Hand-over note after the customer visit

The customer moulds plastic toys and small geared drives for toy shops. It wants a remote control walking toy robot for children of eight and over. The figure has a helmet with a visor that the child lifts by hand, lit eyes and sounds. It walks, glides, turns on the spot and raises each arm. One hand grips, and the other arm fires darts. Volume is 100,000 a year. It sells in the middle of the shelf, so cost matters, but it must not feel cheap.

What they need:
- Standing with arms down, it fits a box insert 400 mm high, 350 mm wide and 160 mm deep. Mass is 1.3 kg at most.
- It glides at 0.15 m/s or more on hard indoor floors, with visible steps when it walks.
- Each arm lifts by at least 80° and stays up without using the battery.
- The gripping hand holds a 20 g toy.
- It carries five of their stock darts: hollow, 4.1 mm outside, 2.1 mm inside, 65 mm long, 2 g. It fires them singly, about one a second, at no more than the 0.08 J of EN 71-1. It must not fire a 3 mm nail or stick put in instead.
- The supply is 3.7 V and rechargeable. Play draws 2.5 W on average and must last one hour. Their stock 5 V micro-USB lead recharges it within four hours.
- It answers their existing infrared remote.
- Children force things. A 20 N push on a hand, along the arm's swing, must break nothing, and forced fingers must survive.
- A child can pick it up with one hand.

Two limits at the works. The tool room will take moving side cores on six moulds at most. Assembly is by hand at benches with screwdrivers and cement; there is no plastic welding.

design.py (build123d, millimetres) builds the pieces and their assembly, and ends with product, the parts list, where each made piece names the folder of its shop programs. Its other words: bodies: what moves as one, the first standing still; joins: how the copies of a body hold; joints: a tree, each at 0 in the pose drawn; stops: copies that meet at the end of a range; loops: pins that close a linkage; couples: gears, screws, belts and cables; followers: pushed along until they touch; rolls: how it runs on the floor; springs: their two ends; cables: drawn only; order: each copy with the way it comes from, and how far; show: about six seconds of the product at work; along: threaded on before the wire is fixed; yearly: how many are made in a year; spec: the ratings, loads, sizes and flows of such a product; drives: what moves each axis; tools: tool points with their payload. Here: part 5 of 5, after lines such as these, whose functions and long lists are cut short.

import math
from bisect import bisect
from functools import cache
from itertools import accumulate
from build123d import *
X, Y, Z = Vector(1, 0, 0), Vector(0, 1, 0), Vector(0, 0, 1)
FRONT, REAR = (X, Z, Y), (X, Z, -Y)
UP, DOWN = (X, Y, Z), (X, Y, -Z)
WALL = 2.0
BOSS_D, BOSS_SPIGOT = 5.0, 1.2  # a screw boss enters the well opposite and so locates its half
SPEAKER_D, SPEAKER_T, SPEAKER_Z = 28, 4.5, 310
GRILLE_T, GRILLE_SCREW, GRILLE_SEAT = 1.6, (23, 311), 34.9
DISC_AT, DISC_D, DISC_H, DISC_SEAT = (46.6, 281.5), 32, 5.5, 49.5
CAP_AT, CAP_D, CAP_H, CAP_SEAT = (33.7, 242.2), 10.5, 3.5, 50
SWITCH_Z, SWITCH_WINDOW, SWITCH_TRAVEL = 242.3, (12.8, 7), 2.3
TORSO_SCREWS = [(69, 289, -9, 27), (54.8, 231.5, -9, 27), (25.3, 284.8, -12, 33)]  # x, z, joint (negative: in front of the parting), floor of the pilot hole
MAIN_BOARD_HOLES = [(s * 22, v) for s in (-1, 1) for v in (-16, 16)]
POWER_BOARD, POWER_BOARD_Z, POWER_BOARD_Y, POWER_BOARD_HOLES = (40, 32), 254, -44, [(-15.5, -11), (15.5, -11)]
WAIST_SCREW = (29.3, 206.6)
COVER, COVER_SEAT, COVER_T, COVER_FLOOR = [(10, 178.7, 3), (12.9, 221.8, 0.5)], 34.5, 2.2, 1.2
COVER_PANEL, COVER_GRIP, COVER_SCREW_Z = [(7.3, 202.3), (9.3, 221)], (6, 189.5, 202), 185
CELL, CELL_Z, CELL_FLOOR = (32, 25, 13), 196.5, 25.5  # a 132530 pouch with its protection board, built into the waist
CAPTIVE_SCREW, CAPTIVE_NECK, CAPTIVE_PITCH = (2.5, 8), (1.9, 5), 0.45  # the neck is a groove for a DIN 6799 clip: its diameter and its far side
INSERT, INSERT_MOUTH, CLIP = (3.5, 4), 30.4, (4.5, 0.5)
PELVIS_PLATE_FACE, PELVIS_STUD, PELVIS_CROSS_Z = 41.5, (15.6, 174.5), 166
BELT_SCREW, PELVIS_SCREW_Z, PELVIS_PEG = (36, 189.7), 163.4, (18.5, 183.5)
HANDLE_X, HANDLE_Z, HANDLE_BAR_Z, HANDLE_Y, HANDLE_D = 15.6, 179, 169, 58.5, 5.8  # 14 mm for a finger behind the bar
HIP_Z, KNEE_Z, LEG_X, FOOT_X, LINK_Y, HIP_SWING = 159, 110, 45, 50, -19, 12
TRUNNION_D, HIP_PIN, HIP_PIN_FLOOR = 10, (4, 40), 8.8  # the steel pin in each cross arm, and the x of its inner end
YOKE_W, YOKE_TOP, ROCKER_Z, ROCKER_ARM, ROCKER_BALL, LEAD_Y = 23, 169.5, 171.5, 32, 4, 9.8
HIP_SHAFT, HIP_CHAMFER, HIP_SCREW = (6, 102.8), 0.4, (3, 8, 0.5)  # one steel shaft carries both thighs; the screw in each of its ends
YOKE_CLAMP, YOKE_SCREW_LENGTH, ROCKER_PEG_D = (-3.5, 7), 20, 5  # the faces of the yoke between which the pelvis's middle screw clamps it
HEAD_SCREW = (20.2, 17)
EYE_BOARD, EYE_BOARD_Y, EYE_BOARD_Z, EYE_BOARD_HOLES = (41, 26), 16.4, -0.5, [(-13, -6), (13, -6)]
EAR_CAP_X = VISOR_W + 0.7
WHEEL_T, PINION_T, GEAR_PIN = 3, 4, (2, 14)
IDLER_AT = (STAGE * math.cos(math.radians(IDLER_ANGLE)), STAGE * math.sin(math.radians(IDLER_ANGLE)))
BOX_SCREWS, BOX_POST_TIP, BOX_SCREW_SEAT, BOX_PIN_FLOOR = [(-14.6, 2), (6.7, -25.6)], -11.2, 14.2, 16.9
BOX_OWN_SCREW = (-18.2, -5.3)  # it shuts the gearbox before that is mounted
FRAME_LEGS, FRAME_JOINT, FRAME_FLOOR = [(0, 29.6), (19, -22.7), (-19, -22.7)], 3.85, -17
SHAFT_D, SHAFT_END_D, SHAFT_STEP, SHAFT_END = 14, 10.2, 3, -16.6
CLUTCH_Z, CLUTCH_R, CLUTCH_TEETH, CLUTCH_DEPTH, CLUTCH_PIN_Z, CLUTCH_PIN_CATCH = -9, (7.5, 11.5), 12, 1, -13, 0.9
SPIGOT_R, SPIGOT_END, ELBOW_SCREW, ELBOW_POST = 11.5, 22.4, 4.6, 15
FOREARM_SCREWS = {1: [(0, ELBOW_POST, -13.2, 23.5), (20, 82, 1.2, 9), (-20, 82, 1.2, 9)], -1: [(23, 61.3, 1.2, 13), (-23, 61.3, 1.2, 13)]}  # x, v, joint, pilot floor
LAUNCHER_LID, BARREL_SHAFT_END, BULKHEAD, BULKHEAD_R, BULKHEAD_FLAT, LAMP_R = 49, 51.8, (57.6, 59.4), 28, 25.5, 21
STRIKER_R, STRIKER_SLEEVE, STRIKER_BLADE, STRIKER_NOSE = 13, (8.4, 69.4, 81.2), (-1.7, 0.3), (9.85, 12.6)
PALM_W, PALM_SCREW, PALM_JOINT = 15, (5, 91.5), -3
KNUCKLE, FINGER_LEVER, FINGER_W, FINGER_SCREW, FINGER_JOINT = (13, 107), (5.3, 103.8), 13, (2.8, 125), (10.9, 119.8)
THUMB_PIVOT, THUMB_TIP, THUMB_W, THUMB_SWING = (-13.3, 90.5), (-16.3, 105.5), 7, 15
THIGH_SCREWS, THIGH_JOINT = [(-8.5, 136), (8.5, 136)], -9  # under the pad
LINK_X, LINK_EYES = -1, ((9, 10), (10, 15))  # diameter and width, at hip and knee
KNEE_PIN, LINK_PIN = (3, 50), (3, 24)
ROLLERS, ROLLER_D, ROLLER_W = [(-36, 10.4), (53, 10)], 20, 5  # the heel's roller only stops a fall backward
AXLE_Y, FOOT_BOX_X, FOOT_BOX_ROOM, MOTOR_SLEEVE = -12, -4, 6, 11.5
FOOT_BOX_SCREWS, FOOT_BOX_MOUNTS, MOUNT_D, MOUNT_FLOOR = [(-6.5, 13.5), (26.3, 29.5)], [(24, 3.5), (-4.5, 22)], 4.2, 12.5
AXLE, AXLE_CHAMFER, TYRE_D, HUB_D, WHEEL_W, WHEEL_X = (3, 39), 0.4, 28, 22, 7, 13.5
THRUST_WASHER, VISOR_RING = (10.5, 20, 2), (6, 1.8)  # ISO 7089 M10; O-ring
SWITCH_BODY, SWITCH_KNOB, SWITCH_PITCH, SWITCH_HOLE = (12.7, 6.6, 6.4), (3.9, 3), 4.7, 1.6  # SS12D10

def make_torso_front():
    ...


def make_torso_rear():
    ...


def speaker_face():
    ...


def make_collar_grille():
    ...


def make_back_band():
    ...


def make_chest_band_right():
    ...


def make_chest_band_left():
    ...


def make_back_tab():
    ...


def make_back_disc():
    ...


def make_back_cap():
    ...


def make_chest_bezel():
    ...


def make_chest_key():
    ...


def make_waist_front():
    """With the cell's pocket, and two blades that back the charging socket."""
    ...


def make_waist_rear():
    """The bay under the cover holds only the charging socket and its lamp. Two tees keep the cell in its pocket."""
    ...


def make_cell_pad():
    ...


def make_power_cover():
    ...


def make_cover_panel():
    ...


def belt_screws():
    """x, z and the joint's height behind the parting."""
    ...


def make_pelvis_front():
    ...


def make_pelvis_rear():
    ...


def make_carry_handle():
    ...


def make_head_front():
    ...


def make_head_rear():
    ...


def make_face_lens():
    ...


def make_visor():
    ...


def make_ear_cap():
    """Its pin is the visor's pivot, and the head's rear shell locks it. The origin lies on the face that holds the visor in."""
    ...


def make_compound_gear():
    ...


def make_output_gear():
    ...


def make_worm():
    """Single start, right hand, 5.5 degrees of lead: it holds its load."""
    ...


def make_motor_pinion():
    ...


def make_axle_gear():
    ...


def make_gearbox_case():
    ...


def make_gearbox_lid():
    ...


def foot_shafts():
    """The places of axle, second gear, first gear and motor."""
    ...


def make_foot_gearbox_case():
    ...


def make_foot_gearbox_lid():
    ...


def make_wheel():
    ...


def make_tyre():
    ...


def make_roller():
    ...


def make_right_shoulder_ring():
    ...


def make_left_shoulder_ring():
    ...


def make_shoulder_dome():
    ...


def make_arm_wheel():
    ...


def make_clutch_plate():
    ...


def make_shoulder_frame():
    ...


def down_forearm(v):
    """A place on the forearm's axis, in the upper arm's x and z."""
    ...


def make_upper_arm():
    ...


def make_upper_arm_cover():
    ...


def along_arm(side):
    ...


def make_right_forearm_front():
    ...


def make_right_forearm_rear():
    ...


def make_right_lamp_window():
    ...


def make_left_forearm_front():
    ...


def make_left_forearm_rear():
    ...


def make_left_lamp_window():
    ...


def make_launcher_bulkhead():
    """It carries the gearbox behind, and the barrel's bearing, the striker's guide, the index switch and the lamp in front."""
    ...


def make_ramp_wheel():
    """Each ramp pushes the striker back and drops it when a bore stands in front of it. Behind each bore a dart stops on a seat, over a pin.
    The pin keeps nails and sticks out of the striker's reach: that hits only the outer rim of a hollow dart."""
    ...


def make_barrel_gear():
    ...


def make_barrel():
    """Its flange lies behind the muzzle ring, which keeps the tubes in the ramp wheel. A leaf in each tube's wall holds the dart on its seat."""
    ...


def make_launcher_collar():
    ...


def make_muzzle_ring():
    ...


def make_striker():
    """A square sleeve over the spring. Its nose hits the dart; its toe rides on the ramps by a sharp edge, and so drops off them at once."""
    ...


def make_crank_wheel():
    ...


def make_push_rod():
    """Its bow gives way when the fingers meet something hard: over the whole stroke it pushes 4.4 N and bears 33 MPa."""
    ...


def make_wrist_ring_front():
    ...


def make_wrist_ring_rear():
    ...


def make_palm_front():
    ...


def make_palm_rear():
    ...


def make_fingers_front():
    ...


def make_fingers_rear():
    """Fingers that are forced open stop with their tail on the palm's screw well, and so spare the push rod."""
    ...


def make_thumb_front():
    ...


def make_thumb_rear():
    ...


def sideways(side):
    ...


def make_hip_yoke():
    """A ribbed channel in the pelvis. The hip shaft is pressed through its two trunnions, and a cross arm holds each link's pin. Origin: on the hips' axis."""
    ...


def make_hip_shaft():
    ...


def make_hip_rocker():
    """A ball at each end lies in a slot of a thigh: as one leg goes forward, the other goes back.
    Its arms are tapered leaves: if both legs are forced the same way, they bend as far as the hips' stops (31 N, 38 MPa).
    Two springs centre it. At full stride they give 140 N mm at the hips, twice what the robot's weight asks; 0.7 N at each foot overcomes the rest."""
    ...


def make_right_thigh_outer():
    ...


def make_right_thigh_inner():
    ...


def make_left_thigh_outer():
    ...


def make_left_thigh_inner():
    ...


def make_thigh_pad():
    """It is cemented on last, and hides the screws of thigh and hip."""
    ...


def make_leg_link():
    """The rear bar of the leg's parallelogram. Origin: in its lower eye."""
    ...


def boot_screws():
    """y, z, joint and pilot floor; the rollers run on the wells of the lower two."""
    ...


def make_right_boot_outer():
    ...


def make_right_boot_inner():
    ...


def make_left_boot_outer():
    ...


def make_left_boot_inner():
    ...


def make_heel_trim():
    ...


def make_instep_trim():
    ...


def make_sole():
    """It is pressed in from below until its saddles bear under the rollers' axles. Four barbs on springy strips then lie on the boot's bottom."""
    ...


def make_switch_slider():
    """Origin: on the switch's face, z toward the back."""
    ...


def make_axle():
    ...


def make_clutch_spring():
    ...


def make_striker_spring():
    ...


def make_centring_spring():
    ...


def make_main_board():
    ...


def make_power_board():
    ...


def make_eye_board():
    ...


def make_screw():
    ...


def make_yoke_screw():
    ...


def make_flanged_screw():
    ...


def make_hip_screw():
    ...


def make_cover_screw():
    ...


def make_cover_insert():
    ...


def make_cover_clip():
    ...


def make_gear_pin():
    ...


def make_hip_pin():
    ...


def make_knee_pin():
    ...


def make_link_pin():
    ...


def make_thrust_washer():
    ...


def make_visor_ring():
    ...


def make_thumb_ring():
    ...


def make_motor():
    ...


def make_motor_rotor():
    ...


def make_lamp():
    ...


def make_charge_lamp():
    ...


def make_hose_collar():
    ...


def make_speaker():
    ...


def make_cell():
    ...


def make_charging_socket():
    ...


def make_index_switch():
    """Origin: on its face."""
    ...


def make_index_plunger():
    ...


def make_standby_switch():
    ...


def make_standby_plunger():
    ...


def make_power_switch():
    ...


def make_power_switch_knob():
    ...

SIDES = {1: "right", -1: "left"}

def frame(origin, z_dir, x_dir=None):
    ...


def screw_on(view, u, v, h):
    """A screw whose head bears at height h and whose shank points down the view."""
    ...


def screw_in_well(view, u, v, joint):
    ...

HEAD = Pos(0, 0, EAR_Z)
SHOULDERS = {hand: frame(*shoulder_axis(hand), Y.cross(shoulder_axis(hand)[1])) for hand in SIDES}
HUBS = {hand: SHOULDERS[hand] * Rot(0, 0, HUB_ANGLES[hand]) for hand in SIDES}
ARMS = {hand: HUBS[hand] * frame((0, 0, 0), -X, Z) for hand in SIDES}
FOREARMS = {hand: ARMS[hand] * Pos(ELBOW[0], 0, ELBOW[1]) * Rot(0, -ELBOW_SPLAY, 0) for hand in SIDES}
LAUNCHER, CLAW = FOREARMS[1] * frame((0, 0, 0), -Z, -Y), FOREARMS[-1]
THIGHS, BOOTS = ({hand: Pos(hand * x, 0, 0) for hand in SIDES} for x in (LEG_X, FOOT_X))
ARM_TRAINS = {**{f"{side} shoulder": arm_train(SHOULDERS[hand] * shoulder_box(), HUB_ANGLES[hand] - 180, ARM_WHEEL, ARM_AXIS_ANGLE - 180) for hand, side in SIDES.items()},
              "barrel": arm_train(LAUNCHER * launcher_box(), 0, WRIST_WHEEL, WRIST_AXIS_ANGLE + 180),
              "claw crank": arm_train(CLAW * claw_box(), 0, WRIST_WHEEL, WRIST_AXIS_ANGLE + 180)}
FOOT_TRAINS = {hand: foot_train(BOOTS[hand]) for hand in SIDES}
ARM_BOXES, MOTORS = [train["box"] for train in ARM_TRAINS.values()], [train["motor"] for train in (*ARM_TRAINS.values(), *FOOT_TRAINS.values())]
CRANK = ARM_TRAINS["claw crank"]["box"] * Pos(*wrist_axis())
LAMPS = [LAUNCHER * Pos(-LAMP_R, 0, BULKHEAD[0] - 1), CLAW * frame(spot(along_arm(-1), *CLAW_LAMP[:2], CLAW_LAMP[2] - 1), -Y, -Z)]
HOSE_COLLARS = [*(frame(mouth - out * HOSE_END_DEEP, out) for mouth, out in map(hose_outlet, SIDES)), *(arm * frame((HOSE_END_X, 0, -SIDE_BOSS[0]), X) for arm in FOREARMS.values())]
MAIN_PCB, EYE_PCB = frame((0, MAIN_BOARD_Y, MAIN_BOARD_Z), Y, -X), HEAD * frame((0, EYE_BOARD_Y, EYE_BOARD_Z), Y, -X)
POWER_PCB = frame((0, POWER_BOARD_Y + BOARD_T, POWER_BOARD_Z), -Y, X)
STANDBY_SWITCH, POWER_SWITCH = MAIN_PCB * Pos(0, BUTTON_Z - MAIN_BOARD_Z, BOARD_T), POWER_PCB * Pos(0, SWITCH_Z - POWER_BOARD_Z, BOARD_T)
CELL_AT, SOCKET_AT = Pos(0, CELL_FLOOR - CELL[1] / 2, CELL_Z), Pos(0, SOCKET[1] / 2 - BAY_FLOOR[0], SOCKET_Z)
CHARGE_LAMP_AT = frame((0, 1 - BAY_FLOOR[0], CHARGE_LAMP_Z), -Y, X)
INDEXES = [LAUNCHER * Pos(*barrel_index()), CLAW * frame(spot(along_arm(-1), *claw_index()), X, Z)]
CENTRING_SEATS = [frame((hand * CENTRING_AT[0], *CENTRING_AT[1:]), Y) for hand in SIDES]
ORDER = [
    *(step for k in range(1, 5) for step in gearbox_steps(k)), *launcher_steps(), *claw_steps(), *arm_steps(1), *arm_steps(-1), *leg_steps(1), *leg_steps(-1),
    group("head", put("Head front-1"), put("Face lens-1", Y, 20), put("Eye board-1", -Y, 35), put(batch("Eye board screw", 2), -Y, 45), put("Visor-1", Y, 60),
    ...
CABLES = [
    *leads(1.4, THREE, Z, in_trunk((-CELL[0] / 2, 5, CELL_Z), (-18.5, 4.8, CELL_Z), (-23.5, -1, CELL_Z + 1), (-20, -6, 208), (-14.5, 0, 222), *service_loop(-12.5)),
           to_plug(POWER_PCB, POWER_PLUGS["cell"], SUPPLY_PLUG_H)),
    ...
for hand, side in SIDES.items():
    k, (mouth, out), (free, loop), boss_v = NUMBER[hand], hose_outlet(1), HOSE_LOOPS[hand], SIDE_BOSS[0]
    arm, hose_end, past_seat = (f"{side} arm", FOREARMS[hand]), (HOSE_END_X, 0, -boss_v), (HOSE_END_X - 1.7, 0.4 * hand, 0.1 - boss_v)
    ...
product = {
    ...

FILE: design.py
    # Rails. CELL: the 3.7 V cell, 7.2 A at most, to the power board (charger, 3 A resettable fuse, switch). VBAT: from there to the main board, 3 A. Both run in 20 AWG through JST VH plugs (10 A).
    # +3V3: the main board's regulator, 0.1 A, for controller, sound memory, infrared receiver, lamps and eyes. +5V: the charging socket, 0.4 A, with the charge lamp beside it; the charger is set to 0.35 A.
    # Motors, 0.4 A running, each on one bridge of a DRV8411 (4 A peak, from 1.65 V) that chops at 0.74 A: a stalled motor takes 1.45 W, and all six stalled take 2.7 A from the cell.
    # Right shoulder and barrel are on U6, left shoulder and claw on U7, the feet on U8; each has a twin lead with a JST PH plug (2 A).
    # Each hose carries three twins: its forearm's motor, lamp and index switch. The barrel's switch opens once a shot, where the barrel is parked;
    # the claw's changes over at fully open and at fully shut. A drive whose switch doesn't answer within 3 s is turned off.
    # The speaker hangs on a PAM8302, the eye rows on three outputs. The standby button sits on the main board.
    # The receiver sits on the eye board, whose six wires are three rows, ground, signal and +3V3.
    # Eyes, speaker and charge lamp have JST ZH plugs (1 A), which fit no motor's or hose's header; the two hoses have the same pin-out.
    # The controller ramps the foot motors up and down; the power switch cuts all drives.
    "cables": CABLES, "order": ORDER,
    "show": [{"light": True, "seconds": 0.3},
             *({"move": {"right hip": hip, "roll": roll}, "seconds": 0.6} for hip, roll in ((HIP_SWING, 20), (-HIP_SWING, 60), (0, 80))),
             {"move": {"roll": 200, "right shoulder": 65, "left shoulder": 80}, "seconds": 1.5},
             {"move": {"barrel": 216, "claw crank": 270}, "seconds": 2, "steady": True},
             {"move": {"visor": 60, "right shoulder": 10, "left shoulder": 10}, "seconds": 1.3}],
    "spec": {"grams": 1100, "size": [290, 130, 350], "volts": 3.7, "watts": 2.5, "run_hours": 1}}

if __name__ == "__main__":
    screw, gear_pin, compound_gear = make_screw(), make_gear_pin(), make_compound_gear()
    hands = list(SIDES)
    wheels = [BOOTS[hand] * frame((way * WHEEL_X, AXLE_Y, TYRE_D / 2), X * way) for hand in hands for way in (1, -1)]
    several = lambda piece, places: [place * piece for place in places]
    assembly = Compound(children=[
        Location() * make_torso_front(),  # Torso front
        Location() * make_torso_rear(),  # Torso rear
        Location() * make_collar_grille(),  # Collar grille
        Location() * make_back_band(),  # Back band
        Location() * make_chest_band_right(),  # Chest band right
        Location() * make_chest_band_left(),  # Chest band left
        Location() * make_back_tab(),  # Back tab
        *several(make_back_disc(), [Pos(hand * DISC_AT[0], -DISC_SEAT, DISC_AT[1]) * Rot(90, 0, hand * 45) for hand in hands]),  # Back disc
        *several(make_back_cap(), [screw_on(REAR, hand * CAP_AT[0], CAP_AT[1], CAP_SEAT) for hand in hands]),  # Back cap
        Location() * make_chest_bezel(),  # Chest bezel
        Location() * make_chest_key(),  # Chest key
        MAIN_PCB * make_main_board(),  # Main board
        STANDBY_SWITCH * make_standby_switch(),  # Standby switch
        STANDBY_SWITCH * make_standby_plunger(),  # Standby plunger
        POWER_PCB * make_power_board(),  # Power board
        POWER_SWITCH * make_power_switch(),  # Power switch
        POWER_SWITCH * Pos(SWITCH_TRAVEL / 2, 0, 0) * make_power_switch_knob(),  # Power switch knob
        POWER_SWITCH * Pos(SWITCH_TRAVEL / 2, 0, SWITCH_BODY[2]) * make_switch_slider(),  # Switch slider
        screw_on(REAR, 0, SPEAKER_Z, speaker_face()) * make_speaker(),  # Speaker
        *several(screw, [screw_in_well(REAR, hand * x, z, joint) for x, z, joint, _ in TORSO_SCREWS for hand in hands]),  # Torso screw
        *several(screw, [screw_on(FRONT, hand * GRILLE_SCREW[0], GRILLE_SCREW[1], -GRILLE_SEAT) for hand in hands]),  # Grille screw
        *several(screw, [MAIN_PCB * screw_on(DOWN, *hole, 0) for hole in MAIN_BOARD_HOLES]),  # Main board screw
        *several(screw, [POWER_PCB * screw_on(DOWN, *hole, 0) for hole in POWER_BOARD_HOLES]),  # Power board screw
        Location() * make_waist_front(),  # Waist front
        Location() * make_waist_rear(),  # Waist rear
        Location() * make_power_cover(),  # Power cover
        Location() * make_cover_panel(),  # Cover panel
        CELL_AT * make_cell(),  # Cell
        *several(make_cell_pad(), [CELL_AT * frame(Z * way * CELL[2] / 2, Z * way, X) for way in (1, -1)]),  # Cell pad
        CHARGE_LAMP_AT * make_charge_lamp(),  # Charge lamp
        SOCKET_AT * make_charging_socket(),  # Charging socket
        *several(screw, [screw_in_well(REAR, hand * WAIST_SCREW[0], WAIST_SCREW[1], 0) for hand in hands]),  # Waist screw
        screw_on(REAR, 0, COVER_SCREW_Z, COVER_SEAT + COVER_FLOOR) * make_cover_screw(),  # Cover screw
        frame((0, CAPTIVE_NECK[1] - COVER_FLOOR - COVER_SEAT, COVER_SCREW_Z), -Y, X) * make_cover_clip(),  # Cover clip
        screw_on(REAR, 0, COVER_SCREW_Z, INSERT_MOUTH) * make_cover_insert(),  # Cover insert
        Location() * make_pelvis_front(),  # Pelvis front
        Location() * make_pelvis_rear(),  # Pelvis rear
        Location() * make_carry_handle(),  # Carry handle
        *several(screw, [screw_in_well(REAR, *at) for at in belt_screws()]),  # Pelvis screw

        screw_in_well(REAR, 0, PELVIS_SCREW_Z, -YOKE_CLAMP[0]) * make_yoke_screw(),  # Yoke screw
        *several(screw, [screw_on(FRONT, hand * HANDLE_X, HANDLE_Z, WALL - PELVIS_PLATE_FACE) for hand in hands]),  # Handle screw
        HEAD * make_head_front(),  # Head front
        HEAD * make_head_rear(),  # Head rear
        HEAD * make_face_lens(),  # Face lens
        HEAD * make_visor(),  # Visor
        *several(make_ear_cap(), [HEAD * frame(X * hand * EAR_CAP_X, X * hand, Z) for hand in hands]),  # Ear cap
        *several(make_visor_ring(), [HEAD * frame(X * hand * (EAR_CAP_X + VISOR_RING[1] / 2), X) for hand in hands]),  # Visor ring
        EYE_PCB * make_eye_board(),  # Eye board
        *several(screw, [EYE_PCB * screw_on(DOWN, *hole, 0) for hole in EYE_BOARD_HOLES]),  # Eye board screw
        *several(screw, [HEAD * screw_in_well(REAR, hand * HEAD_SCREW[0], HEAD_SCREW[1], 0) for hand in hands]),  # Head screw
        SHOULDERS[1] * make_right_shoulder_ring(),  # Right shoulder ring
        SHOULDERS[-1] * make_left_shoulder_ring(),  # Left shoulder ring
        *several(make_shoulder_frame(), SHOULDERS.values()),  # Shoulder frame
        *several(screw, [SHOULDERS[hand] * screw_in_well(DOWN, *leg, FRAME_JOINT) for hand in hands for leg in FRAME_LEGS]),  # Frame screw
        *several(make_shoulder_dome(), HUBS.values()),  # Shoulder dome
        *several(make_thrust_washer(), [hub * Pos(0, 0, SHAFT_STEP - THRUST_WASHER[2]) for hub in HUBS.values()]),  # Thrust washer
        *several(make_clutch_spring(), [hub * Pos(0, 0, CLUTCH_Z + WALL) for hub in HUBS.values()]),  # Clutch spring
        *several(make_arm_wheel(), HUBS.values()),  # Arm wheel
        *several(make_clutch_plate(), HUBS.values()),  # Clutch plate
        *several(gear_pin, [hub * frame((0, -GEAR_PIN[1] / 2, CLUTCH_PIN_Z), Y) for hub in HUBS.values()]),  # Clutch pin
        *several(make_upper_arm(), ARMS.values()),  # Upper arm
        *several(make_upper_arm_cover(), ARMS.values()),  # Upper arm cover
        *several(screw, [arm * screw_in_well(FRONT, *down_forearm(ELBOW_SCREW), 0) for arm in ARMS.values()]),  # Upper arm screw
        *several(make_gearbox_case(), ARM_BOXES),  # Gearbox case
        *several(make_gearbox_lid(), ARM_BOXES),  # Gearbox lid
        *several(screw, [box * screw_on(DOWN, *at, BOX_SCREW_SEAT) for box in ARM_BOXES for at in BOX_SCREWS]),  # Gearbox screw
        *several(screw, [box * screw_on(DOWN, *BOX_OWN_SCREW, BOX_SCREW_SEAT) for box in ARM_BOXES]),  # Gearbox lid screw
        *several(gear_pin, [box * Pos(*at, 0.1 - BOX_PIN_FLOOR) for box in ARM_BOXES for at in ((0, 0), IDLER_AT)]),  # Gear pin
        *several(make_output_gear(), [train["output"] for train in ARM_TRAINS.values()]),  # Output gear
        *several(compound_gear, [train["idler"] for train in ARM_TRAINS.values()]),  # Compound gear
        *several(make_worm(), [train["worm"] for train in ARM_TRAINS.values()]),  # Worm
        *several(make_motor(), MOTORS),  # Motor
        *several(make_motor_rotor(), MOTORS),  # Motor rotor
        *several(make_lamp(), LAMPS),  # Lamp
        *several(make_index_switch(), INDEXES),  # Index switch
        *several(make_index_plunger(), INDEXES),  # Index plunger
        *several(make_hose_collar(), HOSE_COLLARS),  # Hose collar
        FOREARMS[1] * make_right_forearm_front(),  # Right forearm front
        FOREARMS[1] * make_right_forearm_rear(),  # Right forearm rear
        FOREARMS[1] * make_right_lamp_window(),  # Right lamp window
        *several(screw, [FOREARMS[1] * screw_in_well(along_arm(-1), *at[:3]) for at in FOREARM_SCREWS[1]]),  # Right forearm screw
        LAUNCHER * make_launcher_bulkhead(),  # Launcher bulkhead
        LAUNCHER * make_barrel_gear(),  # Barrel gear
        LAUNCHER * screw_on(DOWN, 0, 0, -BARREL_SHAFT_END) * make_flanged_screw(),  # Flanged screw
        LAUNCHER * make_ramp_wheel(),  # Ramp wheel
        LAUNCHER * make_barrel(),  # Barrel
        LAUNCHER * make_launcher_collar(),  # Launcher collar
        LAUNCHER * make_muzzle_ring(),  # Muzzle ring
        LAUNCHER * make_striker(),  # Striker
        LAUNCHER * Pos(STRIKER_R, 0, BULKHEAD[1]) * make_striker_spring(),  # Striker spring
        CLAW * make_left_forearm_front(),  # Left forearm front
        CLAW * make_left_forearm_rear(),  # Left forearm rear
        CLAW * make_left_lamp_window(),  # Left lamp window
        *several(screw, [CLAW * screw_in_well(along_arm(1), *at[:3]) for at in FOREARM_SCREWS[-1]]),  # Left forearm screw
        CRANK * Pos(0, 0, -1.3) * gear_pin,  # Crank pin
        CRANK * make_crank_wheel(),  # Crank wheel
        CLAW * make_push_rod(),  # Push rod
        CLAW * make_wrist_ring_front(),  # Wrist ring front
        CLAW * make_wrist_ring_rear(),  # Wrist ring rear
        CLAW * make_palm_front(),  # Palm front
        CLAW * make_palm_rear(),  # Palm rear
        CLAW * screw_in_well(along_arm(1), *PALM_SCREW, PALM_JOINT) * screw,  # Palm screw
        CLAW * make_fingers_front(),  # Fingers front
        CLAW * make_fingers_rear(),  # Fingers rear
        CLAW * screw_in_well(along_arm(1), *FINGER_SCREW, BOSS_SPIGOT) * screw,  # Finger screw
        CLAW * screw_on(along_arm(1), *THUMB_PIVOT, 0) * make_thumb_ring(),  # Thumb ring
        CLAW * make_thumb_front(),  # Thumb front
        CLAW * make_thumb_rear(),  # Thumb rear
        CLAW * screw_in_well(along_arm(1), *THUMB_TIP, BOSS_SPIGOT) * screw,  # Thumb screw
        Pos(0, 0, HIP_Z) * make_hip_yoke(),  # Hip yoke
        *several(make_hip_pin(), [frame((hand * HIP_PIN_FLOOR, LINK_Y, HIP_Z), X * hand) for hand in hands]),  # Hip pin
        Pos(0, 0, ROCKER_Z) * make_hip_rocker(),  # Hip rocker
        *several(make_centring_spring(), CENTRING_SEATS),  # Centring spring
        frame((-HIP_SHAFT[1] / 2, 0, HIP_Z), X) * make_hip_shaft(),  # Hip shaft
        *several(make_hip_screw(), [screw_on(sideways(hand), 0, HIP_Z, HIP_SHAFT[1] / 2) for hand in hands]),  # Hip screw
        THIGHS[1] * make_right_thigh_outer(),  # Right thigh outer
        THIGHS[1] * make_right_thigh_inner(),  # Right thigh inner
        THIGHS[-1] * make_left_thigh_outer(),  # Left thigh outer
        THIGHS[-1] * make_left_thigh_inner(),  # Left thigh inner
        *several(screw, [THIGHS[hand] * screw_in_well(sideways(hand), *at, THIGH_JOINT) for hand in hands for at in THIGH_SCREWS]),  # Thigh screw
        *several(make_thigh_pad(), [THIGHS[1], THIGHS[-1] * Rot(0, 0, 180)]),  # Thigh pad
        *several(make_leg_link(), [THIGHS[hand] * Pos(hand * LINK_X, LINK_Y, KNEE_Z) for hand in hands]),  # Leg link
        *several(make_knee_pin(), [THIGHS[hand] * frame((-KNEE_PIN[1] / 2, 0, KNEE_Z), X) for hand in hands]),  # Knee pin
        *several(make_link_pin(), [THIGHS[hand] * frame((-LINK_PIN[1] / 2, LINK_Y, KNEE_Z), X) for hand in hands]),  # Link pin
        BOOTS[1] * make_right_boot_outer(),  # Right boot outer
        BOOTS[1] * make_right_boot_inner(),  # Right boot inner
        BOOTS[-1] * make_left_boot_outer(),  # Left boot outer
        BOOTS[-1] * make_left_boot_inner(),  # Left boot inner
        *several(screw, [BOOTS[hand] * screw_in_well(sideways(-hand), *at[:3]) for hand in hands for at in boot_screws()]),  # Boot screw
        *several(make_heel_trim(), BOOTS.values()),  # Heel trim
        *several(make_instep_trim(), BOOTS.values()),  # Instep trim
        *several(make_sole(), BOOTS.values()),  # Sole
        *several(make_roller(), [BOOTS[hand] * frame((0, y, z), X) for hand in hands for y, z in ROLLERS]),  # Roller
        *several(make_foot_gearbox_case(), [train["box"] for train in FOOT_TRAINS.values()]),  # Foot gearbox case
        *several(make_foot_gearbox_lid(), [train["box"] for train in FOOT_TRAINS.values()]),  # Foot gearbox lid
        *several(screw, [train["box"] * screw_in_well(DOWN, *at, BOSS_SPIGOT) for train in FOOT_TRAINS.values() for at in FOOT_BOX_SCREWS]),  # Foot gearbox screw
        *several(gear_pin, [train["box"] * Pos(*at, -GEAR_PIN[1] / 2) for train in FOOT_TRAINS.values() for at in foot_shafts()[1:3]]),  # Foot gear pin
        *several(compound_gear, [train[gear] for train in FOOT_TRAINS.values() for gear in ("first", "second")]),  # Compound gear
        *several(make_motor_pinion(), [train["pinion"] for train in FOOT_TRAINS.values()]),  # Motor pinion
        *several(make_axle_gear(), [train["axle gear"] for train in FOOT_TRAINS.values()]),  # Axle gear
        *several(make_axle(), [BOOTS[hand] * frame((-AXLE[1] / 2, AXLE_Y, TYRE_D / 2), X) for hand in hands]),  # Axle
        *several(make_wheel(), wheels),  # Wheel
        *several(make_tyre(), wheels),  # Tyre
    ])
